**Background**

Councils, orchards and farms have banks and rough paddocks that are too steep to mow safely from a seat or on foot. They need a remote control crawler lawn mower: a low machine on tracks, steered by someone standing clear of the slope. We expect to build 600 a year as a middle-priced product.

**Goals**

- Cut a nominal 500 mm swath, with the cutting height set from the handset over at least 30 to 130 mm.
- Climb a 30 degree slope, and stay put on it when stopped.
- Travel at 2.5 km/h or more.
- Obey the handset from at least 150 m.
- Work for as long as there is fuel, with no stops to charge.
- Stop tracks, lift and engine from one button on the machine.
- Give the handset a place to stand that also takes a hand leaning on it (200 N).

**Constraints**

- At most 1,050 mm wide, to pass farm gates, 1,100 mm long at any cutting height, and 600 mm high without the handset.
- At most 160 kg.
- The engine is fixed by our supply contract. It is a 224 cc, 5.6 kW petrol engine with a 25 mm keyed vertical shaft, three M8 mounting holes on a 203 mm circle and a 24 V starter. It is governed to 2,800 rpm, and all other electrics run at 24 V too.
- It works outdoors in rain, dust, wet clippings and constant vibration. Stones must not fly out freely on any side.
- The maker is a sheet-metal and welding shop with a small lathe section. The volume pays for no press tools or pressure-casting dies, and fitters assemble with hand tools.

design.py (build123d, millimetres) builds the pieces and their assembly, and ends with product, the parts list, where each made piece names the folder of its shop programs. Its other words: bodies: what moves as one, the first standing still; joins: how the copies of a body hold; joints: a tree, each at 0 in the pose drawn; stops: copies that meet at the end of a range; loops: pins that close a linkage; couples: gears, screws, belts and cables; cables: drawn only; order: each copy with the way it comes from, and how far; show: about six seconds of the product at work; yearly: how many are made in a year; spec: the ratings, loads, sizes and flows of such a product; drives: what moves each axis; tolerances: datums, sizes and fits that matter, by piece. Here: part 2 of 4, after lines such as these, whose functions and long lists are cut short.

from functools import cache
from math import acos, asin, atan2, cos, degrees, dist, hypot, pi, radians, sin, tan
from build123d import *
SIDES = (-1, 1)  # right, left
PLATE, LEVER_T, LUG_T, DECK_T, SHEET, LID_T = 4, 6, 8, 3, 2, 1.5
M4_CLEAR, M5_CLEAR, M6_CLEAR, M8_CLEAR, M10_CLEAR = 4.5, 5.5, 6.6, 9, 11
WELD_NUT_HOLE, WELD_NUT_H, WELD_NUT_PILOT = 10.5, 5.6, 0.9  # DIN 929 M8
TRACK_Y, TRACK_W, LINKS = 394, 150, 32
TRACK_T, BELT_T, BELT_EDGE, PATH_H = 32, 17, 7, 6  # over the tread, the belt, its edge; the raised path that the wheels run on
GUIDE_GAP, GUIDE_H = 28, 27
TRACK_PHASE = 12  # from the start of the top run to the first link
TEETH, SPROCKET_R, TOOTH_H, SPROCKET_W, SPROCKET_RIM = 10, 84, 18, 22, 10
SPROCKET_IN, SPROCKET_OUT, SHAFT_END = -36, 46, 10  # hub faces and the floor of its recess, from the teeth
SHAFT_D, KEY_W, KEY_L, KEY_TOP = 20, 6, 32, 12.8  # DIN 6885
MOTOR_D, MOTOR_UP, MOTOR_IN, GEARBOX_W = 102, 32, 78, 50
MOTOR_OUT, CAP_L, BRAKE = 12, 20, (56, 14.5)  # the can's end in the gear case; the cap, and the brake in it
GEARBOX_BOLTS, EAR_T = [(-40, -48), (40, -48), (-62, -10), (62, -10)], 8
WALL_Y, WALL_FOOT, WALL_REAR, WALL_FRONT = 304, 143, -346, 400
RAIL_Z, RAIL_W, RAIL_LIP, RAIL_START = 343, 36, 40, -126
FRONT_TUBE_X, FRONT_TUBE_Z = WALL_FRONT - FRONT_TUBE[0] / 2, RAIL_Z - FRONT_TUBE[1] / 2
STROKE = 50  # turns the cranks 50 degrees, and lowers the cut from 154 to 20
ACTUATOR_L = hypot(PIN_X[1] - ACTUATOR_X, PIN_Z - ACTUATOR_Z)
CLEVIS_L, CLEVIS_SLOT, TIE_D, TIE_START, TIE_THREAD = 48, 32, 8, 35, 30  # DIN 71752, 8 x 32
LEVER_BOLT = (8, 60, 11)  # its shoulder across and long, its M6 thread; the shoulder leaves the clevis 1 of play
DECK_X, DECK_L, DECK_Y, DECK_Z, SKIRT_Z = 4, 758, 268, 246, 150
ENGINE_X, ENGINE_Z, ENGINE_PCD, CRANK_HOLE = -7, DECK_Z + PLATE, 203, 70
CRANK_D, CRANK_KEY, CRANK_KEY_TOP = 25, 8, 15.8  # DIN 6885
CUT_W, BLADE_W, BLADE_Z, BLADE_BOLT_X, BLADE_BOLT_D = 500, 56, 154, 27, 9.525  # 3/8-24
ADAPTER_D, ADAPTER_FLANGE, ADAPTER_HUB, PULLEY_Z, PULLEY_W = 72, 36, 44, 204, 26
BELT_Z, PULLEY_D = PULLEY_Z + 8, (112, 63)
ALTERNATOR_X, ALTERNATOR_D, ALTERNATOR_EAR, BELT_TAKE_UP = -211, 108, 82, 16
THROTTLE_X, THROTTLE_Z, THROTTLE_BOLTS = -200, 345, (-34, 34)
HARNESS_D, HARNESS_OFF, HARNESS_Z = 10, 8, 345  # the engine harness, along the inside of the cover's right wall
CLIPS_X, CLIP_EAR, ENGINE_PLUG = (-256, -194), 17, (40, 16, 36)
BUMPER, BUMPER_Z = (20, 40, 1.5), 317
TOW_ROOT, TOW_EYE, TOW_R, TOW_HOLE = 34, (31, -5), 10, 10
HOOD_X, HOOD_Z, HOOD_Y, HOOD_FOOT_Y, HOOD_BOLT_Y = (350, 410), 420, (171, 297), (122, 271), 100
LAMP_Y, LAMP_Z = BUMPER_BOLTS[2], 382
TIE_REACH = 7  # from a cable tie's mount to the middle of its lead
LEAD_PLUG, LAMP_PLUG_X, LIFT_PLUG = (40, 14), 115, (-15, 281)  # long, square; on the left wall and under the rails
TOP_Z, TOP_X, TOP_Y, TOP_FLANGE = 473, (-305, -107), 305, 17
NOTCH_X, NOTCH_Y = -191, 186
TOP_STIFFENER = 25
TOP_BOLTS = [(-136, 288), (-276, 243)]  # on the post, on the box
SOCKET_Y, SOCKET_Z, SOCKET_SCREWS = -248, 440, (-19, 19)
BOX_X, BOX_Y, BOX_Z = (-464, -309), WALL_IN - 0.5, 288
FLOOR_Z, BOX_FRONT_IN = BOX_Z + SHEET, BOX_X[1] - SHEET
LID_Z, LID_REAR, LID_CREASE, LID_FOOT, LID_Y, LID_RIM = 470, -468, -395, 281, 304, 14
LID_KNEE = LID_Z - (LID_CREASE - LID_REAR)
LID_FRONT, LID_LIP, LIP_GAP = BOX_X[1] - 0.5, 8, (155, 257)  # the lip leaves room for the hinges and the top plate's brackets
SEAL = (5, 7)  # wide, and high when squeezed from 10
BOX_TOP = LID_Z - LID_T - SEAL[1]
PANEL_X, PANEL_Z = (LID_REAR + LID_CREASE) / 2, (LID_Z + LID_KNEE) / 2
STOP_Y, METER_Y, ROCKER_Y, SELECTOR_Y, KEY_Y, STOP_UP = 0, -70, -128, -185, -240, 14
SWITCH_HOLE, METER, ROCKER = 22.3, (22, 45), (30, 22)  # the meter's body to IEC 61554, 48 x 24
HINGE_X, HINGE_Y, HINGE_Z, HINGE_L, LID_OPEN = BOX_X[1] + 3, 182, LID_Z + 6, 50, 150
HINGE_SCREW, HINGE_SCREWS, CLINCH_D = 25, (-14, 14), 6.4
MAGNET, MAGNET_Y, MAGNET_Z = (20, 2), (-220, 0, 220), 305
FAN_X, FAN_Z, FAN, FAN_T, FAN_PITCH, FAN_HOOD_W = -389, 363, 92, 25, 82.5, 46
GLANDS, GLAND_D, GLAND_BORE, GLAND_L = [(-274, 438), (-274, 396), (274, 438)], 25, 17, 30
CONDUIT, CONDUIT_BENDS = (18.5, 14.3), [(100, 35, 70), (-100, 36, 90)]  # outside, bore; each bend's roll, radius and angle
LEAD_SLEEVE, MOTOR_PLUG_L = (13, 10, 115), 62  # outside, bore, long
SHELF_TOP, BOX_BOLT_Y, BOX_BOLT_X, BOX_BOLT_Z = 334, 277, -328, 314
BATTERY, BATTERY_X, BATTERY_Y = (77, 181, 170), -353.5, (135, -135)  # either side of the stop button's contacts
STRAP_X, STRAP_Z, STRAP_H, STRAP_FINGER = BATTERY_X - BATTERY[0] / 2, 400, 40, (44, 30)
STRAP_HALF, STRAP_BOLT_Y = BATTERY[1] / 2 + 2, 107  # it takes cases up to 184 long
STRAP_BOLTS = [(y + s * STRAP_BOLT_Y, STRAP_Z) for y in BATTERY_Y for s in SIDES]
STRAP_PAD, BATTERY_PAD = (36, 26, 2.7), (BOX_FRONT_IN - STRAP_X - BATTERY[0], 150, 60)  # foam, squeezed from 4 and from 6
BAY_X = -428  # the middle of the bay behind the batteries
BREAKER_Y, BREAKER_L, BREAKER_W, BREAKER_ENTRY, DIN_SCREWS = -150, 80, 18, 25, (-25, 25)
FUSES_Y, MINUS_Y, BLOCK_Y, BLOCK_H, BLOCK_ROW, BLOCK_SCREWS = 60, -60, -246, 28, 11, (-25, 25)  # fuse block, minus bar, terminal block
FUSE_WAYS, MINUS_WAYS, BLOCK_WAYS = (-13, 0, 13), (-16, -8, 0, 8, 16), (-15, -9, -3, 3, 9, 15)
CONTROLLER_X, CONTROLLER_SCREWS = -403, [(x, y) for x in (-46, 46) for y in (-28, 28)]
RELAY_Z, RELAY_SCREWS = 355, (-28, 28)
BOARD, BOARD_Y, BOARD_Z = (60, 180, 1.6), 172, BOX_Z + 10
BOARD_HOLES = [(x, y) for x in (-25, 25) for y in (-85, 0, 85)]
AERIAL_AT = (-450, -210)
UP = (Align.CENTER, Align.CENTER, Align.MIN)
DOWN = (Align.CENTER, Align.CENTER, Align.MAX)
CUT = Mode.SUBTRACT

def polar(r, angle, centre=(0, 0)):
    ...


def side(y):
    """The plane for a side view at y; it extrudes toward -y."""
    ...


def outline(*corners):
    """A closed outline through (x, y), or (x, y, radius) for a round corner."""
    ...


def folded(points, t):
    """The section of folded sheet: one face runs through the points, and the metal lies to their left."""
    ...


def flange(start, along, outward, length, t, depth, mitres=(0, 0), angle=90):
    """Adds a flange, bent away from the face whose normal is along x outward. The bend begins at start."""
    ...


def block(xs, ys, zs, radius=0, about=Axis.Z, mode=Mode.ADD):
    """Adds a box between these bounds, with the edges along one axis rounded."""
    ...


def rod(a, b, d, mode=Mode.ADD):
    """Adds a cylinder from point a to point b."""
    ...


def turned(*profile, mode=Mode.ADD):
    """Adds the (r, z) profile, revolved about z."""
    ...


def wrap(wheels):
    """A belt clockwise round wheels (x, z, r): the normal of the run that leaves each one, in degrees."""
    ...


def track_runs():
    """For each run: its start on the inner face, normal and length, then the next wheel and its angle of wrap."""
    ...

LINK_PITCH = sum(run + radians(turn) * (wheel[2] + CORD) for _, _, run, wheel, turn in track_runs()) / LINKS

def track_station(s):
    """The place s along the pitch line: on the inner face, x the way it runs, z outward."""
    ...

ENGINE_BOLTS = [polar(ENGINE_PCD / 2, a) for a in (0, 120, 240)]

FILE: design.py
def make_tow_lug():
    top, foot = (0, TOW_ROOT / 2), (0, -TOW_ROOT / 2)
    upper, lower, _ = wrap([(*top, 0), (*TOW_EYE, TOW_R), (*foot, 0)])
    with BuildPart() as tow:
        with BuildSketch(side(0)):
            Polygon(foot, polar(TOW_R, lower, TOW_EYE), polar(TOW_R, upper, TOW_EYE), top, align=None)
            with Locations(TOW_EYE):
                Circle(TOW_R)
                Circle(TOW_HOLE / 2, mode=CUT)
        extrude(amount=PLATE / 2, both=True)
    return tow.part


def make_lamp_hoods():
    """One strip rises over both lamps; a slotted face folds down in front of each."""
    rear, front, relief = HOOD_X[0], HOOD_X[1] - 2 * SHEET, HOOD_Y[0] + 5
    deep, wide = HOOD_Z - 2 * SHEET - RAIL_Z - 1, HOOD_Y[1] - relief
    leans = (relief - HOOD_FOOT_Y[0] - 4) / deep, (HOOD_Y[1] - HOOD_FOOT_Y[1]) / deep
    with BuildPart() as hoods:
        section = [(HOOD_Y[1], HOOD_Z), (HOOD_Y[0], HOOD_Z), (HOOD_FOOT_Y[0], RAIL_Z + SHEET)]
        extrude(Plane.YZ.offset(rear) * folded(section + [(-y, z) for y, z in section[::-1]], SHEET), front - rear)
        with Locations([(FRONT_TUBE_X, s * HOOD_BOLT_Y, RAIL_Z + SHEET) for s in SIDES]):
            Hole(M8_CLEAR / 2, SHEET)
        with BuildSketch(mode=Mode.PRIVATE) as face:
            Polygon((0, 0), (wide, 0), (wide + leans[0] * deep, deep), (leans[1] * deep, deep), align=None)
            for drop in range(12, 63, 10):
                a, b = 15 + leans[1] * drop, wide - 11 + leans[0] * drop
                with Locations(((a + b) / 2, drop)):
                    SlotOverall(b - a, 6.5, mode=CUT)
        flange((front, HOOD_Y[1], HOOD_Z), (0, -1, 0), (1, 0, 0), wide, SHEET, face.sketch)
        mirror(split(hoods.part, Plane.XZ, Keep.BOTTOM, mode=Mode.REPLACE), Plane.XZ)
    return hoods.part


def make_top_plate():
    """The origin is in its top face."""
    front, edge, deep, start = TOP_X[1] - 2 * SHEET, TOP_Y - 2 * SHEET, TOP_FLANGE - 2 * SHEET, TOP_X[0] + 50
    ear, between = edge - NOTCH_Y - 8, HINGE_Y - HINGE_L / 2 - 2
    with BuildPart() as plate:
        with BuildSketch():
            half = [(TOP_X[0], edge, 49), (front, edge), (front, NOTCH_Y, 6), (NOTCH_X, NOTCH_Y, 10)]
            add(outline(*half, *[(x, -y, *r) for x, y, *r in half[::-1]]))
            with Locations([(TOP_X[0], s * HINGE_Y) for s in SIDES]):
                RectangleRounded(20, HINGE_L + 4, 2, mode=CUT)
            with Locations((TOP_X[0], 0)):
                Rectangle(4 * SHEET, 2 * HINGE_Y, mode=CUT)
            with Locations([(x, s * y) for x, y in TOP_BOLTS for s in SIDES]):
                Circle(M8_CLEAR / 2, mode=CUT)
        extrude(amount=-SHEET)
        flange((start, edge, 0), (1, 0, 0), (0, 1, 0), front - start, SHEET, deep)
        flange((front, -edge, 0), (-1, 0, 0), (0, -1, 0), front - start, SHEET, deep)
        flange((front, edge, 0), (0, -1, 0), (1, 0, 0), ear, SHEET, deep)
        flange((TOP_X[0] + 2 * SHEET, -between, 0), (0, 1, 0), (-1, 0, 0), 2 * between, SHEET, TOP_STIFFENER - 2 * SHEET)
        with BuildSketch(mode=Mode.PRIVATE) as tab:  # the right ear's flange runs on down to carry the charging socket
            u, v = ear - edge - SOCKET_Y, TOP_Z - SOCKET_Z - 2 * SHEET
            add(outline((0, 0), (ear, 0), (ear, deep), (u + 27, deep, 3), (u + 27, v + 18, 6), (u - 27, v + 18, 6), (u - 27, deep, 3), (0, deep)))
            with Locations((u, v)):
                Circle(11, mode=CUT)
                with Locations([(y, 0) for y in SOCKET_SCREWS]):
                    Circle(M4_CLEAR / 2, mode=CUT)
        flange((front, ear - edge, 0), (0, -1, 0), (1, 0, 0), ear, SHEET, tab.sketch)
    return plate.part


# ---------------------------------------------------------------- electrical box

FLOOR_SCREWS = ([(BAY_X + x, BREAKER_Y) for x in DIN_SCREWS] + [(BAY_X + x, y) for y in (FUSES_Y, MINUS_Y, BLOCK_Y) for x in BLOCK_SCREWS]
                + [(CONTROLLER_X + x, y) for x, y in CONTROLLER_SCREWS])
STANDOFFS = [(BAY_X + x, BOARD_Y + y) for x, y in BOARD_HOLES]


def make_box_tray():
    """Rear wall, floor and front wall."""
    with BuildPart() as tray:
        extrude(side(0) * folded([(BOX_X[0], LID_KNEE - 4), (BOX_X[0], BOX_Z), (BOX_X[1], BOX_Z), (BOX_X[1], BOX_TOP)], SHEET), BOX_Y - SHEET, both=True)
        with BuildSketch(Plane.XY.offset(BOX_Z)):
            for places, d in [(FLOOR_SCREWS, M4_CLEAR), (STANDOFFS, 4.2), ([AERIAL_AT], M6_CLEAR), ([(BOX_BOLT_X, s * BOX_BOLT_Y) for s in SIDES], M8_CLEAR)]:
                with Locations(places):
                    Circle(d / 2)
            with Locations([(BOX_X[0] + 14, s * (BOX_Y - 16)) for s in SIDES]):
                Circle(2.5)  # drains
        extrude(amount=SHEET, mode=CUT)
        with BuildSketch(Plane.YZ.offset(BOX_FRONT_IN)):
            for places, d in [(GLANDS, GLAND_D + 0.3), ([(s * BOX_BOLT_Y, BOX_BOLT_Z) for s in SIDES], M8_CLEAR), ([(y, RELAY_Z) for y in RELAY_SCREWS], M4_CLEAR),
                              (STRAP_BOLTS, M6_CLEAR), ([(s * HINGE_Y + y, HINGE_Z - HINGE_SCREW) for s in SIDES for y in HINGE_SCREWS], CLINCH_D)]:
                with Locations(places):
                    Circle(d / 2)
        extrude(amount=SHEET, mode=CUT)
    return tray.part


def make_box_end():
    """The lid rests on its top edge."""
    top, knee = LID_Z - LID_T, LID_KNEE - 1
    with BuildPart() as end:
        with BuildSketch(side(0)):
            add(outline((BOX_X[1], BOX_Z, 2 * SHEET), (BOX_X[1], top), (BOX_X[0] + top - knee, top), (BOX_X[0], knee), (BOX_X[0], BOX_Z, 2 * SHEET)))
            with BuildSketch(mode=Mode.PRIVATE) as vent:
                for r in (39, 29, 19):
                    Circle(r)
                    Circle(r - 6, mode=CUT)
                for angle in (45, 135):
                    Rectangle(FAN, 6, rotation=angle, mode=CUT)
            with Locations((FAN_X, FAN_Z)):
                add(vent.sketch, mode=CUT)
                with GridLocations(FAN_PITCH, FAN_PITCH, 2, 2):
                    Circle(M4_CLEAR / 2, mode=CUT)
        extrude(amount=SHEET / 2, both=True)
    return end.part


def make_fan_hood():
    """Keeps rain off the vent; the origin is on the fan's axis."""
    half = [(52, -30), (52, 12), (27, 41)]
    with BuildPart() as hood:
        extrude(side(0) * folded(half + [(-x, z) for x, z in half[::-1]], SHEET), FAN_HOOD_W / 2, both=True)
    return hood.part


def make_top_plate_bracket():
    """Welded to the box, under the top plate, whose underside is z = 0"""
    reach = TOP_BOLTS[1][0] - BOX_X[1]
    with BuildPart() as bracket:
        extrude(side(0) * folded([(reach + 13, 0), (0, 0), (0, -30)], PLATE), 12, both=True)
        with Locations((reach, 0, 0)):
            Hole(WELD_NUT_HOLE / 2)
    return bracket.part


def panel(y):
    """A place on the lid's slope: z out of it, x up it."""
    return Location((PANEL_X, y, PANEL_Z), (0, -45, 0)) * Pos(STOP_UP if y == STOP_Y else 0, 0)


def make_lid():
    flat, deep = LID_Y - 2 * LID_T, LID_RIM - 2 * LID_T
    gap, mitre = 2 * LID_T * tan(radians(22.5)), deep * tan(radians(22.5))
    corners = [(LID_FRONT, LID_Z), (LID_CREASE, LID_Z), (LID_REAR, LID_KNEE), (LID_REAR, LID_FOOT)]
    with BuildPart() as lid:
        extrude(side(0) * folded(corners, LID_T), flat, both=True)
        for k, (a, b) in enumerate(zip(corners, corners[1:])):
            way, ends = Vector(a[0] - b[0], 0, a[1] - b[1]).normalized(), (k < 2, k > 0)
            clear = [e * (gap + 0.5) for e in ends]
            start = Vector(b[0], flat, b[1]) + way * clear[0]
            flange(start, way, (0, 1, 0), dist(a, b) - sum(clear), LID_T, deep, [e * mitre for e in ends])
        for a, b in ((0, LIP_GAP[0]), (LIP_GAP[1], BOX_Y - SHEET - 1)):  # the lip sheds rain outside the front wall
            flange((LID_FRONT, b, LID_Z), (0, -1, 0), (1, 0, 0), b - a, LID_T, LID_LIP - 2 * LID_T)
        mirror(split(lid.part, Plane.XZ, Keep.BOTTOM, mode=Mode.REPLACE), Plane.XZ)
        with Locations([panel(y) for y in (STOP_Y, SELECTOR_Y, KEY_Y)]):
            Hole(SWITCH_HOLE / 2, LID_T)
        for y, size in ((METER_Y, METER), (ROCKER_Y, ROCKER)):
            with Locations(panel(y)):
                Box(size[0] + 0.4, size[1] + 0.4, 2 * LID_T, mode=CUT)
        with Locations([(HINGE_X - HINGE_SCREW, s * HINGE_Y + y, LID_Z) for s in SIDES for y in HINGE_SCREWS]):
            Hole(M4_CLEAR / 2, LID_T)
    return lid.part


def make_battery_strap():
    """Draws a battery onto its foam on the front wall, and a finger holds it down; the origin is the foot of the battery's back"""
    wall, middle, high, (reach, wide) = BOX_FRONT_IN - STRAP_X, STRAP_Z - FLOOR_Z, BATTERY[2] + STRAP_PAD[2], STRAP_FINGER
    half = [(wall, STRAP_BOLT_Y + 11), (wall, STRAP_HALF), (0, STRAP_HALF)]
    with BuildPart() as strap:
        extrude(Plane.XY.offset(middle) * folded([(x, -y) for x, y in half] + half[::-1], SHEET), STRAP_H / 2, both=True)
        extrude(side(0) * folded([(0, middle), (0, high), (reach, high)], SHEET), wide / 2, both=True)
        for s in SIDES:
            rod((wall - SHEET, s * STRAP_BOLT_Y, middle), (wall, s * STRAP_BOLT_Y, middle), M6_CLEAR, CUT)
    return strap.part


def make_relay_board():
    """Reads the receiver and the panel; switches the actuators, the lamps, the starter, the ignition and the fuel"""
    with BuildPart() as board:
        with BuildSketch():
            Rectangle(*BOARD[:2])
            with Locations(BOARD_HOLES):
                Circle(1.6, mode=CUT)
        extrude(amount=BOARD[2])
    return board.part


# ---------------------------------------------------------------- bought: track and its drive


def make_track():
    """Endless rubber track with steel cores, as it lies round its three wheels."""
    edge, path = TRACK_W / 2, GUIDE_GAP / 2 - 1
    half = [(path, -PATH_H), (path, 0), (edge, 0), (edge, BELT_EDGE), (edge - 22, BELT_T), (1, BELT_T), (0.4, BELT_T + 0.6)]  # it ends at the mould's seam
    section = Plane.YZ * outline(*half, *[(-y, z) for y, z in half[::-1]])
    top = [(-16, 34), (-16, 58), (2, 58), (2, 50), (-2, 46), (-2, 34), (4, 29), (14, 27), (14, 17), (0, 17)]
    base = [(-28, 28), (-24, 74), (11, 74), (14, 52), (10, 46), (10, 39), (14, 37), (25, 35), (25, 7), (-7, 7)]
    level = lambda corners, z: Wire.make_polygon([(x, y, z) for x, y in corners])
    with BuildPart() as tread:
        add(Solid.make_loft([level(base, BELT_EDGE - 5), level(top, TRACK_T)], ruled=True))
        for y in (22, 31, 40, 48, 54):
            block((-30, 30), (y - 0.6, y + 0.6), (TRACK_T - 0.6, TRACK_T), mode=CUT)
    rectangle = lambda long, y0, y1: [(-long / 2, y0), (long / 2, y0), (long / 2, y1), (-long / 2, y1)]
    guide = Solid.make_loft([level(rectangle(28, GUIDE_GAP / 2, GUIDE_GAP / 2 + 12), 2), level(rectangle(13, GUIDE_GAP / 2 + 1, GUIDE_GAP / 2 + 7), -GUIDE_H)], ruled=True)
    pocket = Solid.make_loft([level(rectangle(42, -9, 9), -PATH_H - 4), level(rectangle(20, -9, 9), TOOTH_H - PATH_H + 1)], ruled=True)
    link = [lug.mirror(Plane.XZ) if s < 0 else lug for lug in (tread.part.solid(), guide) for s in SIDES]
    with BuildPart() as track:
        for start, normal, run, wheel, turn in track_runs():
            leaving = Location((start[0], 0, start[1]), (0, 90 - normal, 0))
            extrude(leaving * section, run, dir=leaving.x_axis.direction)
            revolve(leaving * Pos(run, 0) * section, Axis((wheel[0], 0, wheel[1]), (0, 1, 0)), turn)
        add([track_station(TRACK_PHASE + (k + 0.5) * LINK_PITCH) * pocket for k in range(LINKS)], mode=CUT)
        lugs = [track_station(TRACK_PHASE + k * LINK_PITCH) * lug for k in range(LINKS) for lug in link]
        add([lug.split(Plane.XY) if lug.bounding_box().min.Z < -0.01 else lug for lug in lugs])  # the floor flattens what rolls onto it
    return track.part


SHAFT_TIP = TRACK_Y + SHAFT_END - 1 - WALL_Y
SHAFT_SHOULDER = TRACK_Y + SPROCKET_IN - WALL_Y
KEY_AT = (SHAFT_SHOULDER + SHAFT_TIP) / 2


def make_gearbox():
    """Its flange lies on the wall at z = 0 and its shaft points along z; y is up."""
    with BuildPart() as gearbox:
        with BuildSketch():
            SlotCenterPoint((0, MOTOR_UP / 2), (0, 0), MOTOR_D + 4)
        extrude(amount=GEARBOX_W)
        fillet(gearbox.edges().group_by(Axis.Z)[-1], 8)
        with BuildSketch():
            for ear in GEARBOX_BOLTS:
                SlotCenterPoint((ear[0] / 2, ear[1] / 2), ear, 22)
            with Locations(GEARBOX_BOLTS):
                Circle(M8_CLEAR / 2, mode=CUT)
        extrude(amount=EAR_T)
        rod((0, 0, 0), (0, 0, SHAFT_SHOULDER - 2), 46)  # output bearing and lip seal
        rod((0, MOTOR_UP, 0), (0, MOTOR_UP, MOTOR_OUT), MOTOR_D, CUT)
        rod((0, 0, 14), (0, 0, SHAFT_SHOULDER), 26.1, CUT)
    return gearbox.part


def make_track_motor():
    with BuildPart() as motor:
        rod((0, MOTOR_UP, MOTOR_OUT), (0, MOTOR_UP, CAP_L - MOTOR_IN), MOTOR_D)
    return motor.part


def make_motor_end_cap():
    """Covers the brake."""
    with BuildPart() as cap:
        with Locations((0, MOTOR_UP, -MOTOR_IN)):
            Cylinder(MOTOR_D / 2 + 1, CAP_L, align=UP)
            Cylinder(MOTOR_D / 2 - 5, 3, align=UP, mode=CUT)
            Cylinder(15, 3, align=UP)
            with PolarLocations(30, 12):
                Box(34, 2, 3, align=UP)
        rod((0, MOTOR_UP, 5 - MOTOR_IN), (0, MOTOR_UP, CAP_L - MOTOR_IN), MOTOR_D - 10, CUT)
    return cap.part


def make_motor_brake():
    """A flat spring-applied brake on the motor's rear shaft: plate, lined disc, armature and magnet"""
    r, long = BRAKE[0] / 2, BRAKE[1]
    with BuildPart() as brake:
        with BuildSketch(Plane.YZ.shift_origin((0, MOTOR_UP, CAP_L - MOTOR_IN))):
            add(outline((0, 0), (r, 0), (r, -1.5), (r - 7, -1.5), (r - 7, -3.5), (r, -3.5), (r, -long), (0, -long)))
        revolve(axis=Axis((0, MOTOR_UP, 0), (0, 0, 1)))
    return brake.part


def make_key(wide, high, long):
    """DIN 6885 A: stands on z = 0 and lies along x."""
    with BuildPart() as key:
        with BuildSketch():
            SlotOverall(long, wide)
        extrude(amount=high)
        chamfer(key.faces().sort_by(Axis.Z)[0].edges() + key.faces().sort_by(Axis.Z)[-1].edges(), 0.3)
    return key.part


def keyway(floor, middle):
    """The place of a key in a shaft along z."""
    return Location((floor, 0, middle), (0, 90, 0))


def make_output_shaft():
    r = SHAFT_D / 2
    with BuildPart() as shaft:
        turned((0, 14), (13, 14), (13, SHAFT_SHOULDER), (r, SHAFT_SHOULDER), (r, SHAFT_TIP - 1), (r - 1, SHAFT_TIP), (4, SHAFT_TIP), (4, SHAFT_TIP - 22), (0, SHAFT_TIP - 22))
        with BuildSketch(keyway(r - 3.5, KEY_AT)):
            SlotOverall(KEY_L, KEY_W)
        extrude(amount=KEY_W, mode=CUT)
    return shaft.part


# ---------------------------------------------------------------- bought: lift actuator, from its base pin along x

BARREL_END, MOTOR_Z = 152, 39


def bolt_head(foot, way, across):
    """Adds the flanged head of a unit's own bolt."""
    with BuildPart(mode=Mode.PRIVATE) as head:
        hexagon(across, 0.65 * across)
        Cylinder(0.7 * across, 0.15 * across, align=UP)
    add(Plane(foot, z_dir=way).location * head.part)


def make_actuator_drive():
    """Gear case and motor."""
    with BuildPart() as drive:
        block((13, 40), (-19.5, 19.5), (-26, MOTOR_Z + 21), 15, Axis.X)
        block((40, 56), (-18, 18), (-20, 17), 7, Axis.X)
        block((-10, 14), (-6, 6), (-10, 10), 9.5, Axis.Y)
        rod((0, -9, 0), (0, 9, 0), 10.2, CUT)
        revolve(Pos(0, 0, MOTOR_Z) * outline((40, 0), (40, 20.5), (120, 20.5), (125, 18), (125, 9), (129, 7), (129, 0)), Axis((0, 0, MOTOR_Z), (1, 0, 0)))
        rod((13, 0, 40), (-2, 0, 40), 10)  # cable gland
        for x in (13, 7):
            bolt_head((x, 0, 40), (-1, 0, 0), 11)
        for z in (-14, 14):
            rod((125, 0, MOTOR_Z + z), (126.5, 0, MOTOR_Z + z), 5)
        with BuildSketch(Plane.YZ.offset(20)):  # the seam of the gear case's cover
            with Locations((0, (MOTOR_Z - 5) / 2)):
                Rectangle(42, MOTOR_Z + 50)
                RectangleRounded(38, MOTOR_Z + 46, 14.5, mode=CUT)
        extrude(amount=0.6, mode=CUT)
        for s in SIDES:
            rod((27, s * 17, MOTOR_Z + 15), (39, s * 17, MOTOR_Z + 15), 9, CUT)  # pockets of the cover's screws
            block((43, 56), (s * 18 - 2, s * 18 + 2), (-9, 6), mode=CUT)
    return drive.part


def make_actuator_barrel():
    with BuildPart() as barrel:
        block((56, BARREL_END - 13), (-15, 15), (-18, 15), 8, Axis.X)
        for s in SIDES:
            for z in (-8, 5):
                block((56, BARREL_END - 13), (s * 15 - 1, s * 15 + 1), (z - 0.7, z + 0.7), mode=CUT)
        block((BARREL_END - 13, BARREL_END - 3), (-16, 16), (-19, 16), 9, Axis.X)
        rod((BARREL_END - 3, 0, 0), (BARREL_END, 0, 0), 25)  # wiper
        for y in (-10, 10):
            rod((BARREL_END - 3, y, -13), (BARREL_END - 1, y, -13), 5)
        rod((60, 0, 0), (BARREL_END, 0, 0), 20.1, CUT)
    return barrel.part


def make_actuator_rod():
    with BuildPart() as ram:
        rod((60.2 + STROKE, 0, 0), (ACTUATOR_L - 24, 0, 0), 20)
        rod((ACTUATOR_L - 25, 0, 0), (ACTUATOR_L + 4, 0, 0), 25)
        rod((ACTUATOR_L, -16, 0), (ACTUATOR_L, 16, 0), 17)
        rod((ACTUATOR_L - 15, -13, -14), (ACTUATOR_L - 15, 13, -14), 12)  # the rod end's pinch bolt
        for s in SIDES:
            bolt_head((ACTUATOR_L - 15, s * 12, -14), (0, s, 0), 8)
        rod((ACTUATOR_L, -17, 0), (ACTUATOR_L, 17, 0), 8.2, CUT)
    return ram.part


def make_clevis():
    """DIN 71752, 8 x 32: its pin along y at the origin, its thread toward x."""
    with BuildPart() as clevis:
        block((-10, CLEVIS_SLOT + 5), (-8, 8), (-8, 8), 4, Axis.Y)
        rod((CLEVIS_SLOT, 0, 0), (CLEVIS_L, 0, 0), 14)
        block((-11, CLEVIS_SLOT), (-4, 4), (-9, 9), mode=CUT)
        rod((0, -9, 0), (0, 9, 0), 8.1, CUT)
        rod((CLEVIS_SLOT, 0, 0), (CLEVIS_L, 0, 0), 8, CUT)
    return clevis.part


# ---------------------------------------------------------------- bought: engine, on its mounting face about the crankshaft

SHROUD_Z, RECOIL_Z = 138, 216
CRANK_TIP = BLADE_Z + PLATE + 4 - ENGINE_Z
CRANK_SHOULDER = PULLEY_Z + PULLEY_W - ENGINE_Z
CRANK_KEY_Z, CRANK_KEY_L = PULLEY_Z - 7 - ENGINE_Z, 50
STARTER, FILLER, FILTER_KNOB = (24, -122), (-100, 108), (151, 144)
STARTER_BOLTS = [polar(38, angle, STARTER) for angle in (-140, -35)]


def pillow(corners, z0, z1, edge, lean=0):
    """Adds a cover on this outline, with a round top edge; its top falls toward x by lean degrees."""
    with BuildPart(mode=Mode.PRIVATE) as cover:
        extrude(Pos(0, 0, z0) * outline(*corners), 2 * (z1 - z0), dir=(0, 0, 1))
        split(bisect_by=Plane(Location((0, 0, z1), (0, lean, 0))), keep=Keep.BOTTOM)
        fillet(cover.faces().sort_by(Axis.Z)[-1].edges(), edge)
    add(cover.part)


def knob(place, d, high, flutes):
    """Adds a fluted cap that stands on this place."""
    with BuildPart(mode=Mode.PRIVATE) as cap:
        Cylinder(d / 2, high, align=UP)
        chamfer(cap.edges().sort_by(Axis.Z)[-1], 2)
        with PolarLocations(d / 2 + d / 12, flutes):
            Cylinder(d / 7.5, high, align=UP, mode=CUT)
    add(place * cap.part)

@cache
def make_engine_block():
    """Sump, crankcase, finned cylinder, head, rocker cover and carburettor."""
    with BuildPart() as engine:
        turned((0, 0), (113, 0), (113, 16), (92, 24), (92, 52), (97, 52), (97, 60), (88, 60), (78, SHROUD_Z), (0, SHROUD_Z))
        block((-140, -60), (-50, 50), (50, 70), 10)  # the tank's bracket
        block((40, 216), (-6, 62), (56, 120), 20, Axis.X)
        fin = extrude(Plane.YZ * Pos(28, 88) * outline((-50, -46, 14), (50, -46, 14), (50, 46, 14), (-50, 46, 14)), 4, mode=Mode.PRIVATE)
        add([Pos(x, 0, 0) * fin for x in range(100, 204, 13)])
        block((205, 222), (-18, 82), (46, 132), 14, Axis.X)
        block((221, 247), (-4, 80), (54, 128), 18, Axis.X)
        fillet(engine.faces().sort_by(Axis.X)[-1].edges(), 8)
        rod((180, 56, 90), (180, 112, 90), 37)  # inlet
        rod((180, 92, 90), (180, 92, 48), 20)  # fuel solenoid, shut without current
        rod((186, -2, 90), (186, -68, 90), 27)  # exhaust
        rod((214, -10, 108), (214, -48, 124), 13)  # spark plug cap
        with BuildSketch(Plane.XY.offset(112)):
            SlotCenterPoint((STARTER[0] + 6, STARTER[1] + 14), (STARTER[0], STARTER[1]), 72)
            Polygon((-10, -60), (-8, -115), (62, -100), (60, -50), align=None)
            with Locations(STARTER_BOLTS):
                Circle(7)
        extrude(amount=12)
        for x, y in STARTER_BOLTS:
            bolt_head((x, y, 124), (0, 0, 1), 8)
        rod((20, 60, 130), (20, 146, 130), 9)  # governor arm
        block((-20, 62), (132, 150), (127, 130))
        rod((20, 141, 130), (20, 141, 161), 8)  # its lever, pinch bolt and spring
        block((-45, 30), (136, 146), (158, 161), 3)
        rod((-36, 130, 163), (-36, 152, 163), 6)
        bolt_head((-36, 146, 163), (0, 1, 0), 9)
        coils = [(x + u, r) for x in range(26, 78, 4) for u, r in ((0, 3.5), (2, 5))]
        revolve(Pos(0, 141, 151) * outline((20, 0), (20, 3.5), *coils, (80, 3.5), (80, 0)), Axis((0, 141, 151), (1, 0, 0)))
        rod((0, 0, 0), (0, 0, 40), 30.1, CUT)
        for x, y in ENGINE_BOLTS:
            rod((x, y, 0), (x, y, 22), 8, CUT)
    return engine.part


@cache
def make_engine_shroud():
    lean = 5.5
    with BuildPart() as shroud:
        pillow([(-66, -120, 14), (50, -118, 300), (224, -80, 26), (224, 100, 26), (-66, 108, 14)], SHROUD_Z, 211, 11, lean)
        extrude(side(130) * outline((66, SHROUD_Z - 1), (84, 153), (240, 158), (240, SHROUD_Z - 1)), 260, mode=CUT)
        top = Location((0, 0, 211), (0, lean, 0))
        for corners, high in [([(95, -66), (198, -4), (95, 62)], 2.5), ([(100, -34), (160, -2), (100, 30)], 5)]:  # the arrow on its nose
            extrude(top * Pos(0, 0, -1) * outline(*[(x, y, 6) for x, y in corners]), high + 1)
        for x in (78, 90, 102):
            extrude(top * outline((x, -96), (x + 5, -96), (x + 11, -78), (x + 6, -78)), -5, mode=CUT)
        rod((0, 0, 190), (0, 0, RECOIL_Z - 4), 204)
        revolve(side(STARTER[1]) * Pos(STARTER[0], 0) * outline((0, 124), (31, 124), (31, 166, 42), (6, 190, 14), (0, 190)), Axis((*STARTER, 0), (0, 0, 1)))
        add(make_engine_block(), mode=CUT)
        block((-70, 110), (-125, 125), (RECOIL_Z - 4, 260), mode=CUT)
    return shroud.part


def make_recoil_starter():
    with BuildPart() as recoil:
        turned((0, RECOIL_Z - 4), (105, RECOIL_Z - 4), (105, RECOIL_Z), (99, RECOIL_Z + 1), (78, 257, 5), (33, 257), (31, 260), (0, 260))
        rim = lambda z: 99 - (z - RECOIL_Z - 1) * 21 / 40
        mesh = [Solid.make_loft([Wire.make_polygon([(rim(z) + u, v * rim(z) / 15, z) for u, v in ((-7, -1), (3, -1), (3, 1), (-7, 1))]) for z in (low, low + 6)], ruled=True)
                for low in (221, 228.5, 236, 243.5)]
        add([Rot(0, 0, 60 * group + 10.5 * k - 106) * opening for group in range(5) for k in range(4) for opening in mesh], mode=CUT)
        with BuildSketch(mode=Mode.PRIVATE) as louvre:
            with GridLocations(0, 9.5, 1, 10):
                Rectangle(80, 5.5, align=(Align.MIN, Align.CENTER))
            Circle(68, mode=Mode.INTERSECT)
            Circle(37, mode=CUT)
            Polygon((6, 0), (86, -80), (86, 80), align=None, mode=Mode.INTERSECT)
        with BuildSketch(Plane.XY.offset(250)):
            with PolarLocations(0, 4):
                add(louvre.sketch)
        extrude(amount=10, mode=CUT)
        block((-48, -24), (-84, -58), (RECOIL_Z + 2, 254), 4)  # the rope's outlet
        for angle in range(0, 360, 60):  # six ears, every other one bolted
            ear = polar(99, angle)
            rod((*ear, RECOIL_Z - 4), (*ear, RECOIL_Z), 18)
            rod((*ear, RECOIL_Z), (*ear, 236), 17, CUT)
            if angle % 120:
                rod((*ear, RECOIL_Z - 4), (*ear, RECOIL_Z), 7, CUT)
            else:
                bolt_head((*ear, RECOIL_Z), (0, 0, 1), 10)
        with BuildPart(mode=Mode.PRIVATE) as grip:
            extrude(outline((0, -9), (44, -11, 12), (48, -42, 7), (66, -42, 7), (70, 0, 90), (66, 42, 7), (48, 42, 7), (44, 11, 12), (0, 9)), 9, both=True)
            chamfer(grip.edges().group_by(Axis.Z)[0] + grip.edges().group_by(Axis.Z)[-1], 3)
        add(Pos(-46, -74, 244) * Rot(28, 4, 183) * grip.part)
    return recoil.part


def make_fuel_tank():
    with BuildPart() as tank:
        pillow([(-136, -100, 26), (-68, -112, 14), (-68, 140, 18), (-134, 140, 26)], 70, 202, 10)
        add([make_engine_block(), make_engine_shroud()], mode=CUT)
        rod((*FILLER, 200), (*FILLER, 208), 44)
        knob(Pos(*FILLER, 208), 60, 22, 10)
    return tank.part


def make_air_filter():
    with BuildPart() as case:
        extrude(side(192) * outline((84, 150), (222, 150), (222, 204, 30), (176, 216, 160), (84, 216, 16)), 80)
        fillet([e for face in case.faces().filter_by(Axis.Y) for e in face.edges() if e.center().Z > 151], 14)
        block((82, 224), (112, 194), (142, 150), 16)
        block((90, 212), (112, 184), (62, 142), 16)
        rod((*FILTER_KNOB, 205), (*FILTER_KNOB, 218), 18)
        knob(Pos(*FILTER_KNOB, 217), 36, 10, 8)
    return case.part


def make_muffler():
    """Its deflector turns the gas down onto the deck, away from the lamps' leads and the actuator."""
    with BuildPart() as muffler:
        pillow([(88, -174, 20), (230, -170, 22), (230, -68, 18), (88, -68, 18)], 50, 150, 16)
        pillow([(86, -176, 22), (232, -172, 24), (232, -68, 18), (86, -68, 18)], 50, 108, 2.5)
        for z in range(70, 125, 11):
            for x in (104, 204):
                block((x, x + 15), (-180, -168), (z, z + 5), 2, Axis.Y, CUT)
        extrude(side(-124) * outline((222, 96), (246, 96), (246, 134, 14), (222, 134)), 34, dir=(0, -1, 0))
        extrude(side(-125.5) * outline((232, 95), (244.5, 95), (244.5, 132.5, 12), (232, 132.5)), 31, dir=(0, -1, 0), mode=CUT)
        rod((212, -141, 119), (233, -141, 119), 24, CUT)
    return muffler.part


def make_starter_motor():
    """With its relay."""
    with BuildPart() as starter:
        rod((STARTER[0] + 12, STARTER[1] - 2, 48), (STARTER[0] + 12, STARTER[1] - 2, 112), 50)
        block((-46, -6), (-168, -132), (72, 122), 4)
        block((-10, 16), (-146, -134), (84, 100))
        block((-29, -15), (-137, -133), (120, 138), 3, Axis.Y)
        bolt_head((-22, -137, 130), (0, -1, 0), 9)
        rod((-44, -161, 79), (-62, -161, 75), 13)  # boots of the relay's terminals
        rod((-26, -161, 69), (-6, -161, 69), 13)
        add(make_engine_block(), mode=CUT)
    return starter.part


def make_dipstick():
    foot, neck = Vector(-38, -104, 16), Vector(-38, -150, 176)
    with BuildPart() as dipstick:
        rod(foot, (-38, -108, 70), 14)
        rod((-38, -107, 64), (-38, -132, 146), 14)
        rod((-38, -131, 143), neck, 20)
        knob(Plane(neck, z_dir=(0, -1, 2)).location * Pos(0, 0, -4), 40, 18, 14)
        add([make_engine_block(), make_engine_shroud()], mode=CUT)
    return dipstick.part


def make_crankshaft():
    r = CRANK_D / 2
    with BuildPart() as crank:
        turned((0, 40), (15, 40), (15, CRANK_SHOULDER), (r, CRANK_SHOULDER), (r, CRANK_TIP + 1), (r - 1, CRANK_TIP), (BLADE_BOLT_D / 2, CRANK_TIP),
               (BLADE_BOLT_D / 2, CRANK_TIP + 30), (0, CRANK_TIP + 30))
        with BuildSketch(keyway(r - 4, CRANK_KEY_Z)):
            SlotOverall(CRANK_KEY_L, CRANK_KEY)
        extrude(amount=CRANK_KEY, mode=CUT)
    return crank.part


def make_warning_tag():
    with BuildPart() as tag:
        with BuildSketch(side(0)):
            Rectangle(68, 104, align=(Align.CENTER, Align.MAX))
            with Locations((-8, -10)):
                Circle(1, mode=CUT)
        extrude(amount=0.4)
    return tag.part


def pulley(d, bore):
    """Adds an SPZ pulley, its groove 8 above its underside"""
    r = d / 2
    turned((bore / 2, 0), (r + 2, 0), (r + 2, 3.1), (r - 9, 6.8), (r - 9, 9.2), (r + 2, 12.9), (r + 2, 16), (r - 12, 16), (r - 12, 7), (bore / 2 + 10, 7), (bore / 2 + 10, PULLEY_W), (bore / 2, PULLEY_W))


def make_engine_pulley():
    with BuildPart() as part:
        pulley(PULLEY_D[0], CRANK_D)
        block((0, CRANK_KEY_TOP), (-CRANK_KEY / 2, CRANK_KEY / 2), (0, PULLEY_W), mode=CUT)
    return part.part


def make_alternator_rotor():
    """Shaft and pulley, as sold; z = 0 is the deck's top."""
    r, z = PULLEY_D[1] / 2, PULLEY_Z - DECK_Z
    with BuildPart() as rotor:
        turned((0, z - 6), (10, z - 6), (10, z), (r + 2, z), (r + 2, z + 3.1), (r - 9, z + 6.8), (r - 9, z + 9.2), (r + 2, z + 12.9), (r + 2, z + 16), (8.5, z + 16), (8.5, 30), (0, 30))
    return rotor.part


def make_alternator():
    with BuildPart() as alternator:
        turned((0, 0), (46, 0), (ALTERNATOR_D / 2, 12), (ALTERNATOR_D / 2, 100), (44, 118), (0, 118))
        with BuildSketch():
            SlotCenterToCenter(2 * ALTERNATOR_EAR, 26, rotation=90)
        extrude(amount=14)
        with Locations((0, 0, 20), (0, 0, 74)):
            with PolarLocations(ALTERNATOR_D / 2, 16):
                Box(8, 8, 22, align=UP, mode=CUT)
        for s in SIDES:
            rod((0, s * ALTERNATOR_EAR, 0), (0, s * ALTERNATOR_EAR, 14), 8, CUT)
        rod((0, 0, 0), (0, 0, 30), 17.1, CUT)
    return alternator.part


def make_v_belt():
    """SPZ, about the crankshaft"""
    wheels = [(0, 0, PULLEY_D[0] / 2), (ALTERNATOR_X - ENGINE_X, 0, PULLEY_D[1] / 2)]
    normals = wrap(wheels)
    section = outline((2, -4.85), (2, 4.85), (-6, 2.16), (-6, -2.16))
    with BuildPart() as belt:
        for k, wheel in enumerate(wheels):
            leaving = Plane((*polar(wheel[2], normals[k], wheel), 0), x_dir=(*polar(1, normals[k]), 0), z_dir=(*polar(1, normals[k] - 90), 0))
            extrude(leaving * section, dist(polar(wheel[2], normals[k], wheel), polar(wheels[1 - k][2], normals[k], wheels[1 - k])))
            revolve(leaving * section, Axis((*wheel[:2], 0), (0, 0, 1)), (normals[1 - k] - normals[k]) % 360)
    return belt.part


THROTTLE_Y, THROTTLE_LEAN, THROTTLE_SWING = 36, 15, 35


def make_throttle_body():
    """Screwed to the cover at y = 0; the lever turns about y."""
    with BuildPart() as body:
        block((-44, 44), (0, 3), (-14, 14), 6, Axis.Y)
        block((-21, 21), (3, THROTTLE_Y + 10), (-30, 18), 6, Axis.Y)
        block((-26, 26), (THROTTLE_Y - 14, THROTTLE_Y + 12), (16, 19))
        rod((20, THROTTLE_Y, -22), (40, THROTTLE_Y, -22), 8)
        ends = [polar(far, 90 - lean, polar(6 * s, -lean)) for s, lean in ((1, THROTTLE_LEAN), (-1, THROTTLE_LEAN - THROTTLE_SWING)) for far in (0, 26)[::s]]
        extrude(side(THROTTLE_Y + 1.6) * outline(*ends), 3.2, mode=CUT)  # the slot's ends stop the lever
        rod((0, THROTTLE_Y - 1.6, 0), (0, THROTTLE_Y + 1.6, 0), 18, CUT)
        rod((0, THROTTLE_Y - 2, 0), (0, THROTTLE_Y + 2, 0), 6)
        for x in THROTTLE_BOLTS:
            rod((x, 0, 0), (x, 3, 0), M6_CLEAR, CUT)
    return body.part


def make_throttle_lever():
    with BuildPart() as lever:
        block((-6, 6), (-1.6, 1.6), (-6, 52), 5.5, Axis.Y)
        rod((0, -2, 0), (0, 2, 0), 6.05, CUT)
        rod((0, 0, 48), (0, 0, 66), 15)
        block((-24, 24), (-14, 14), (62, 88))
        fillet(lever.edges().filter_by(lambda e: e.center().Z > 61 and e.geom_type == GeomType.LINE and e.length > 25), 12)
    return lever.part


# ---------------------------------------------------------------- bought: electrics


def make_lamp():
    """Its stirrup lies on the back of the cross member at x = 0, round a bumper bolt."""
    z = LAMP_Z - BUMPER_Z
    with BuildPart() as lamp:
        block((-12, 24), (-36, 36), (z - 22, z + 22), 5, Axis.X)
        for y in range(-28, 29, 8):
            block((-18, -12), (y - 1.5, y + 1.5), (z - 20, z + 20))
        block((-3, 0), (-12, 12), (-12, z - 21), 4, Axis.X)
        rod((-3, 0, 0), (0, 0, 0), M8_CLEAR, CUT)
    return lamp.part


def make_lamp_lens():
    z = LAMP_Z - BUMPER_Z
    with BuildPart() as lens:
        block((24, 26), (-32, 32), (z - 18, z + 18), 3, Axis.X)
        for y in (-24, -8, 8, 24):
            for up in (-11, 0, 11):
                rod((26, y, z + up), (28, y, z + up), 9)
    return lens.part


def make_charging_socket():
    with BuildPart() as socket:
        block((-14, 14), (-25, 25), (0, 3), 8)
        turned((0, -24), (10.5, -24), (10.5, 3), (13, 3), (13, 9), (0, 9))
        for y in SOCKET_SCREWS:
            rod((0, y, 0), (0, y, 3), M4_CLEAR, CUT)
    return socket.part


def make_gland():
    with BuildPart() as gland:
        with BuildSketch():
            RegularPolygon(15, 6, major_radius=False)
        extrude(amount=6)
        with BuildSketch(Plane.XY.offset(9)):
            RegularPolygon(15, 6, major_radius=False)
        extrude(amount=13)
        turned((0, -10), (GLAND_D / 2, -10), (GLAND_D / 2, 21), (14.5, 21), (13.5, GLAND_L, 4), (0, GLAND_L))
        Hole(GLAND_BORE / 2)
    return gland.part


def conduit_station(k, angle):
    """A place so far round one of the conduit's bends: x runs along it, and it curves toward -z."""
    roll, r, _ = CONDUIT_BENDS[k]
    start = conduit_station(k - 1, CONDUIT_BENDS[k - 1][2]) if k else Location()
    return start * Rot(roll, 0, 0) * Pos(0, 0, -r) * Rot(0, angle, 0) * Pos(0, 0, r)


def make_conduit():
    """Leaves its gland along x."""
    outside, bore = CONDUIT
    with BuildSketch(Plane.YZ) as section:
        Circle(bore / 2 + 0.8)
        Circle(bore / 2, mode=CUT)
    rib = Rot(0, 90, 0) * make_ring(bore + 0.8, outside, 2)
    with BuildPart() as conduit:
        for k, (_, r, turn) in enumerate(CONDUIT_BENDS):
            start = conduit_station(k, 0)
            revolve(start * section.sketch, Axis((start * Pos(0, 0, -r)).position, start.y_axis.direction), turn)
            add([conduit_station(k, angle) * rib for angle in range(2 * k, turn - 3, 6)])
    return conduit.part


def make_lead_sleeve():
    """Corrugated, along z."""
    outside, bore, long = LEAD_SLEEVE
    ribs = [(d / 2, z + u) for z in range(0, long - 3, 4) for d, u in ((outside, 0), (outside, 2), (bore + 1, 2.4), (bore + 1, 3.6))]
    with BuildPart() as sleeve:
        turned((bore / 2, 0), *ribs, (outside / 2, long), (bore / 2, long))
    return sleeve.part


def plug_pair(long, wide, high):
    """Adds a keyed plug in its socket, along x, with their seam and latch."""
    block((-long / 2, -0.4), (-wide / 2, wide / 2), (-high / 2, high / 2), 3, Axis.X)
    block((-1, 1), (1 - wide / 2, wide / 2 - 1), (1 - high / 2, high / 2 - 1), 2, Axis.X)
    block((0.4, long / 2), (-wide / 2, wide / 2), (-high / 2, high / 2), 3, Axis.X)
    block((-10, 8), (-3, 3), (high / 2, high / 2 + 2.5), 1, Axis.Y)


def make_motor_plug():
    """In line, with a tied boot at each end."""
    with BuildPart() as pair:
        plug_pair(40, 22, 20)
        for s in SIDES:
            end = s * MOTOR_PLUG_L / 2
            revolve(outline((s * 20, 0), (s * 20, 9), (end - s * 5, 6), (end - s * 5, 7), (end - s * 2, 7), (end - s * 2, 6), (end, 6), (end, 0)), Axis.X)
            block(sorted((end - s * 6, end - s)), (-2.5, 2.5), (5, 11))
    return pair.part


def make_lead_plug():
    with BuildPart() as pair:
        plug_pair(LEAD_PLUG[0], LEAD_PLUG[1], LEAD_PLUG[1])
    return pair.part


def make_engine_plug():
    with BuildPart() as pair:
        plug_pair(*ENGINE_PLUG)
    return pair.part


def make_harness_clip():
    """A lined P-clip round a cable along x; its ear hangs down a wall toward -y"""
    with BuildPart() as p_clip:
        block((-7.5, 7.5), (-HARNESS_OFF, 2 - HARNESS_OFF), (-CLIP_EAR - 7.5, 0))
        rod((-7.5, 0, 0), (7.5, 0, 0), 15)
        rod((-7.5, 0, 0), (7.5, 0, 0), HARNESS_D, CUT)
        rod((0, -HARNESS_OFF, -CLIP_EAR), (0, 0, -CLIP_EAR), M6_CLEAR, CUT)
    return p_clip.part


def make_lock_ring(d, across):
    with BuildPart() as ring:
        with BuildSketch():
            RegularPolygon(across / 2, 6, major_radius=False)
            Circle(d / 2, mode=CUT)
        extrude(amount=5)
    return ring.part


def switch_body(collar_d, collar_h):
    """Adds the part of a 22 mm switch that passes through the lid."""
    turned((0, -14), (11, -14), (11, 0), (collar_d / 2, 0), (collar_d / 2, collar_h), (0, collar_h))


def switch_contacts(wide, deep):
    """Adds the holder that clips onto a 22 mm switch behind its ring, and contact blocks of this width"""
    block((-15, 15), (-15, 15), (-20, -9), 2)
    block((-wide / 2, wide / 2), (-15, 15), (-deep, -20))
    rod((0, 0, -14), (0, 0, -9), 22, CUT)


def make_stop_body():
    with BuildPart() as body:
        switch_body(60, 1.5)
        Cylinder(15, 16, align=UP)
    return body.part


def make_stop_contacts():
    with BuildPart() as contacts:
        switch_contacts(40, 50)
    return contacts.part


def make_stop_head():
    with BuildPart() as head:
        turned((0, 16), (13, 16), (13, 19), (20, 21), (20, 31, 4), (0, 33))
        with Locations((0, 0, 19)):
            with PolarLocations(20.5, 20):
                Cylinder(1.3, 7.5, align=UP, mode=CUT)
    return head.part


def make_selector_body():
    with BuildPart() as body:
        switch_body(31, 12)
    return body.part


def make_selector_contacts():
    with BuildPart() as contacts:
        switch_contacts(10, 44)
    return contacts.part


def make_selector_knob():
    with BuildPart() as part:
        turned((0, 12), (13, 12), (12, 17), (0, 17))
        block((-13, 13), (-4, 4), (16, 30), 3, Axis.Y)
    return part.part


def make_key_switch():
    with BuildPart() as switch:
        switch_body(38, 22)
        rod((0, 0, -14), (0, 0, -42), 20)
        rod((0, 0, 22), (0, 0, 26), 20)
        block((-10, 10), (-2, 2), (25, 46), 6, Axis.Y)
        block((-5, 5), (-30, -15), (18, 22))
        rod((-10, -30, 20), (-16, -36, 36), 38)
    return switch.part


def panel_insert(size, bezel, deep):
    """Adds a snap-in unit: bezel, body and two barbs behind the lid."""
    x, y = size[0] / 2, size[1] / 2
    block((-bezel[0] / 2, bezel[0] / 2), (-bezel[1] / 2, bezel[1] / 2), (0, 3), 2)
    block((-x, x), (-y, y), (-deep, 0))
    for s in SIDES:
        extrude(Plane.YZ * outline((s * y, -LID_T), (s * (y + 0.6), -LID_T), (s * y, -8)), 4, both=True)


def make_voltmeter():
    with BuildPart() as meter:
        panel_insert(METER, (24, 48), 35)
        block((-6, 9), (-20, 20), (2.4, 3), mode=CUT)
    return meter.part


def make_rocker_switch():
    with BuildPart() as switch:
        panel_insert(ROCKER, (34, 26), 24)
        extrude(side(0) * outline((-12, 3), (12, 3), (12, 11), (0, 6), (-12, 5)), 8, both=True)
    return switch.part


def hinge_leaf(moving):
    """Adds a leaf with its knuckles; the pin lies along y."""
    half, pitch = HINGE_L / 2, HINGE_L / 5
    knuckles = [((k - 0.5) * pitch + 0.15, (k + 0.5) * pitch - 0.15) for k in ((-1, 1) if moving else (-2, 0, 2))]
    for a, b in knuckles:
        rod((0, a, 0), (0, b, 0), 12)
    if moving:
        for ends in knuckles:
            block((-8, 0), ends, (-6, 0))
        block((-36, -7), (-half, half), (-6, 0), 3)
        rod((0, -half, 0), (0, half, 0), 5.1, CUT)
    else:
        stop = [polar(r, 180 - LID_OPEN - a) for r, a in ((6.6, 0), (9.5, 0), (9.5, 35), (6.6, 35))]
        for a, b in knuckles:
            block((-3, 3), (a, b), (-10, 0))
            extrude(side(b) * outline((0, 0), *stop[1:3]), b - a, dir=(0, -1, 0))
        block((-3, 3), (-half, half), (-36, -9), 2, Axis.X)
        rod((0, -half, 0), (0, half, 0), 5)
        extrude(side(0) * outline(*stop), half, both=True)
    for y in HINGE_SCREWS:
        if moving:
            rod((-HINGE_SCREW, y, -6), (-HINGE_SCREW, y, -0.6), 4, CUT)
        else:
            rod((-3, y, -HINGE_SCREW), (3, y, -HINGE_SCREW), M5_CLEAR, CUT)


def make_hinge_fixed_leaf():
    with BuildPart() as leaf:
        hinge_leaf(False)
    return leaf.part


def make_hinge_lid_leaf():
    with BuildPart() as leaf:
        hinge_leaf(True)
    return leaf.part


def make_fan():
    with BuildPart() as fan:
        with BuildSketch():
            RectangleRounded(FAN, FAN, 5)
            Circle(44, mode=CUT)
            with GridLocations(FAN_PITCH, FAN_PITCH, 2, 2):
                Circle(2.15, mode=CUT)
        extrude(amount=FAN_T)
        Cylinder(18, FAN_T - 2, align=UP)
        with PolarLocations(31, 4, 45):
            Box(28, 4, 3, align=UP)
        with Locations((0, 0, 13)):
            with PolarLocations(29, 7):
                Box(25, 22, 1.2, rotation=(40, 0, 0))
    return fan.part


def make_battery():
    """Its terminals stand in recesses at the rear corners"""
    x, y, high = BATTERY[0] / 2, BATTERY[1] / 2, BATTERY[2]
    with BuildPart() as battery:
        block((-x, x), (-y, y), (0, high), 3, Axis.Y)
        for s in SIDES:
            block((-x, 26 - x), sorted((s * y, s * (y - 26))), (high - 18, high), mode=CUT)
            rod((13 - x, s * (y - 13), high - 18), (13 - x, s * (y - 13), high - 7), 12)
    return battery.part


def make_battery_pad():
    with BuildPart() as pad:
        Box(*BATTERY_PAD)
    return pad.part


def make_strap_pad():
    with BuildPart() as pad:
        Box(*STRAP_PAD, align=UP)
    return pad.part


def make_lid_seal():
    """Under the lid's front edge, on the top of the front wall"""
    with BuildPart() as seal:
        Box(SEAL[0], 2 * (BOX_Y - SHEET) - 1, SEAL[1], align=UP)
    return seal.part


def make_cable_tie(d):
    """On its adhesive mount, round a lead along y."""
    with BuildPart() as tie:
        block((3.5, TIE_REACH), (-10, 10), (-10, 10), 2, Axis.X)
        block((d / 2, 4), (-2, 2), (-2, 2))
        rod((0, -2, 0), (0, 2, 0), d + 2.6)
        block((-3, 3), (-3, 3), (d / 2, d / 2 + 5))
        rod((0, -10, 0), (0, 10, 0), d + 0.2, CUT)
    return tie.part


def flanged_case(size, plate, screws):
    """Adds a case that stands on a 3 mm screw plate"""
    block((-plate[0] / 2, plate[0] / 2), (-plate[1] / 2, plate[1] / 2), (0, 3), 3)
    block((-size[0] / 2, size[0] / 2), (-size[1] / 2, size[1] / 2), (3, size[2]), 3)
    for x, y in screws:
        rod((x, y, 0), (x, y, 3), M4_CLEAR, CUT)


def make_controller():
    with BuildPart() as controller:
        flanged_case((74, 76, 30), (104, 76), CONTROLLER_SCREWS)
        block((-30, 30), (-22, 22), (30, 46), 2)
        with Locations((0, 0, 30)):
            with GridLocations(18, 60, 4, 2):
                Cylinder(4, 6, align=UP)  # battery studs, motor and brake terminals
    return controller.part


def screw_block(ways, rows):
    """Adds a block of screw terminals, its ways along x"""
    flanged_case((40, 32, BLOCK_H), (60, 32), [(x, 0) for x in BLOCK_SCREWS])
    with Locations([(x, y, BLOCK_H) for x in ways for y in rows]):
        Hole(2.2, 5)


def make_terminal_block():
    """Each way joins one core of the engine harness to its lead in the box."""
    with BuildPart() as part:
        screw_block(BLOCK_WAYS, (-BLOCK_ROW, BLOCK_ROW))
    return part.part


def make_minus_bar():
    """All its ways are on one brass bar."""
    with BuildPart() as bar:
        screw_block(MINUS_WAYS, (0,))
    return bar.part


def make_fuse_block():
    """Each way has a fuse between its two terminals."""
    with BuildPart() as part:
        screw_block(FUSE_WAYS, (-BLOCK_ROW, BLOCK_ROW))
        with Locations([(x, 0, BLOCK_H) for x in FUSE_WAYS]):
            Box(0.8, 9.3, 7.5, align=DOWN, mode=CUT)
    return part.part


def make_blade_fuse():
    """ISO 8820-3 mini, plugged in at z = 0"""
    with BuildPart() as fuse:
        Box(3.8, 10.9, 8.8, align=UP)
        with GridLocations(0, 6.5, 1, 2):
            Box(0.82, 2.8, 7.5, align=DOWN)
    return fuse.part


def make_magnet():
    with BuildPart() as magnet:
        Cylinder(MAGNET[0] / 2, MAGNET[1], align=UP)
    return magnet.part


def make_main_relay():
    with BuildPart() as relay:
        flanged_case((44, 42, 40), (24, 68), [(0, y) for y in RELAY_SCREWS])
        for y in (-12, 12):
            rod((22, y, 22), (34, y, 22), 6)
    return relay.part


def make_din_rail():
    half = [(17.5, 7.5), (12.5, 7.5), (12.5, 1)]
    with BuildPart() as rail:
        top = half + [(-x, z) for x, z in half[::-1]]
        extrude(side(0) * outline(*top, (-17.5, 6.5), (-13.5, 6.5), (-13.5, 0), (13.5, 0), (13.5, 6.5), (17.5, 6.5)), 32, both=True)
        with Locations([(0, y, 1) for y in DIN_SCREWS]):
            Hole(M4_CLEAR / 2)
    return rail.part


def make_breaker():
    """Snaps on the 35 mm rail, whose foot is z = 0"""
    half = [(17.5, 7.5), (17.5, 6.5), (16.9, 6.5), (18.5, 3), (BREAKER_L / 2, 3), (BREAKER_L / 2, 50), (22, 52), (22, 72)]
    with BuildPart() as breaker:
        extrude(side(0) * outline(*half, *[(-x, z) for x, z in half[::-1]]), BREAKER_W / 2 - 0.1, both=True)
        block((0, 12), (-6, 6), (72, 80), 2, Axis.Y)
        for s in SIDES:  # a lead enters each end face, and its screw is reached from above
            rod((s * BREAKER_L / 2, 0, BREAKER_ENTRY), (s * (BREAKER_L / 2 - 3), 0, BREAKER_ENTRY), 8, CUT)
            rod((s * 32, 0, 42), (s * 32, 0, 52), 7, CUT)
    return breaker.part


def make_aerial():
    """Hangs under the box, clear of its steel"""
    with BuildPart() as aerial:
        turned((0, -10), (3, -10), (3, 0), (6, 0), (6, 10), (4.5, 12), (4, 48, 3), (0, 48))
    return aerial.part


# ---------------------------------------------------------------- bought: transmitter, standing, its face toward -y

FACE, GIMBALS = -22, [(s * 42, 103) for s in SIDES]


def make_transmitter():
    half = [(56, 0, 9), (75, 22, 18), (76, 137, 16), (34, 158, 10), (24, 171, 7)]
    with BuildPart() as case:
        extrude(side(0) * outline(*half, *[(-x, z, r) for x, z, r in half[::-1]]), -FACE, both=True)
        fillet(case.edges().group_by(Axis.Y)[0] + case.edges().group_by(Axis.Y)[-1], 5)
        for x, z in GIMBALS:
            block(sorted((x * 0.38, x * 1.68)), (FACE - 5, FACE + 1), (z - 36, z + 29), 12, Axis.Y)
            rod((x, FACE - 5, z), (x, FACE + 2, z), 51, CUT)
        for s in SIDES:
            for z in (24, 37, 50):
                block(sorted((s * 52, s * 70)), (FACE - 1.5, FACE + 1), (z, z + 8), 3, Axis.Y)
            block(sorted((s * 44, s * 54)), (FACE - 6, FACE + 6), (0, 7))
        block((-6, 6), (FACE - 6, FACE), (80, 84))
        block((-8, 8), (FACE - 1.5, FACE), (63, 76), 3, Axis.Y)
        rod((70, 6, 58), (80, 6, 58), 9, CUT)
    return case.part


def make_transmitter_controls():
    with BuildPart() as controls:
        for s, (x, z) in zip(SIDES, GIMBALS):
            rod((x, FACE + 2, z), (x, FACE - 1, z), 50)
            rod((x - 18, FACE + 3, z), (x + 18, FACE + 3, z), 24)
            rod((x, FACE, z), (x, FACE - 26, z), 7)
            rod((s * 10, FACE, 143), (s * 10, FACE - 11, 143), 12)
            extrude(side(FACE) * outline((s * 28, 135), (s * 66, 133), (s * 60, 139), (s * 28, 152)), 1)
            block(sorted((s * 33, s * 47)), (FACE - 1.5, FACE), (14, 58), 3, Axis.Y)
            for up in (23, 36, 49):
                rod((s * 40, FACE, up), (s * 40, FACE - 3, up), 9)
        block((-14, 14), (FACE - 1.5, FACE), (91, 134), 4, Axis.Y)
        block((-17, 17), (FACE - 1, FACE), (156, 165), 3, Axis.Y)
        block((-68, 68), (FACE + 2, -FACE), (0, 180), mode=CUT)
    return controls.part


def make_transmitter_screen():
    with BuildPart() as screen:
        block((-30, 30), (FACE - 1, FACE), (17, 55))
    return screen.part


def make_transmitter_handle():
    with BuildPart() as handle:
        with BuildLine(side(30)):
            FilletPolyline((-42, 132), (-42, 163), (42, 163), (42, 132), radius=9)
        with BuildSketch(Plane((-42, 30, 132))):
            Circle(2.5)
        sweep()
        for s in SIDES:
            rod((s * 42, -FACE, 136), (s * 42, 32, 136), 6)
    return handle.part


def make_transmitter_toggle():
    with BuildPart() as toggle:
        turned((0, 0), (4.5, 0), (4.5, 3), (1.5, 4), (2.6, 18, 1.5), (0, 18))
    return toggle.part


# ---------------------------------------------------------------- standard parts

HEXAGONS = {4: (7, 3.2, 5), 6: (10, 5.2, 7), 8: (13, 6.8, 9.2), 10: (16, 8.4, 11.4)}  # across flats, nut, nut with insert
FLANGE_HEADS = {6: (10, 6.6, 14.2), 8: (13, 8.1, 18), 10: (15, 9.2, 22.3), BLADE_BOLT_D: (14.3, 9, 21)}  # across flats, high, flange
PITCHES = {3: 0.5, 4: 0.7, 5: 0.8, 6: 1, 8: 1.25, 10: 1.5, BLADE_BOLT_D: 1.058}


def hexagon(across, high):
    with BuildSketch() as sketch:
        RegularPolygon(across / 2, 6, major_radius=False)
    extrude(sketch.sketch, high)
    Cone(0.48 * across + 1.732 * high, 0.48 * across, high, align=UP, mode=Mode.INTERSECT)


def shank(d, length):
    lead = 0.75 * PITCHES[d]
    turned((0, 0), (d / 2, 0), (d / 2, lead - length), (d / 2 - lead, -length), (0, -length))


def make_flange_bolt(d, length):
    across, high, rim = FLANGE_HEADS[d]
    with BuildPart() as bolt:
        hexagon(across, high)
        turned((0, 0), (rim / 2, 0), (rim / 2, 0.15 * d), (across / 2, 0.29 * d), (0, 0.29 * d))
        shank(d, length)
    return bolt.part


def make_hexagon_bolt(d, length):
    with BuildPart() as bolt:
        hexagon(HEXAGONS[d][0], 0.66 * d)
        shank(d, length)
    return bolt.part


def make_shoulder_bolt():
    d, shoulder, tip = LEVER_BOLT
    with BuildPart() as bolt:
        hexagon(HEXAGONS[d][0], 0.66 * d)
        Cylinder(d / 2, shoulder, align=DOWN)
        shank(6, shoulder + tip)
    return bolt.part


def make_nut(d, insert=True):
    across, high, over = HEXAGONS[d]
    with BuildPart() as nut:
        hexagon(across, high)
        if insert:
            turned((0, high), (0.47 * across, high), (0.4 * across, over), (0, over))
        Hole(d / 2)
    return nut.part


def make_pan_screw(d, length):
    r, high = {3: (2.8, 2.4), 4: (4, 3.1)}[d]
    with BuildPart() as screw:
        turned((0, 0), (r, 0), (r, 0.45 * high), (0.6 * r, high), (0, high))
        with Locations((0, 0, high)):
            for angle in (0, 90):
                Box(d, 0.22 * d, high, rotation=(0, 0, angle), mode=CUT)
        shank(d, length)
    return screw.part


def make_button_screw(length):
    with BuildPart() as screw:
        turned((0, 0), (4.75, 0), (4.75, 0.4), (4.3, 1.1), (1.9, 2.75), (0, 2.75))
        with BuildSketch(Plane.XY.offset(2.75)):
            RegularPolygon(1.5, 6, major_radius=False)
        extrude(amount=-1.6, mode=CUT)
        shank(5, length)
    return screw.part
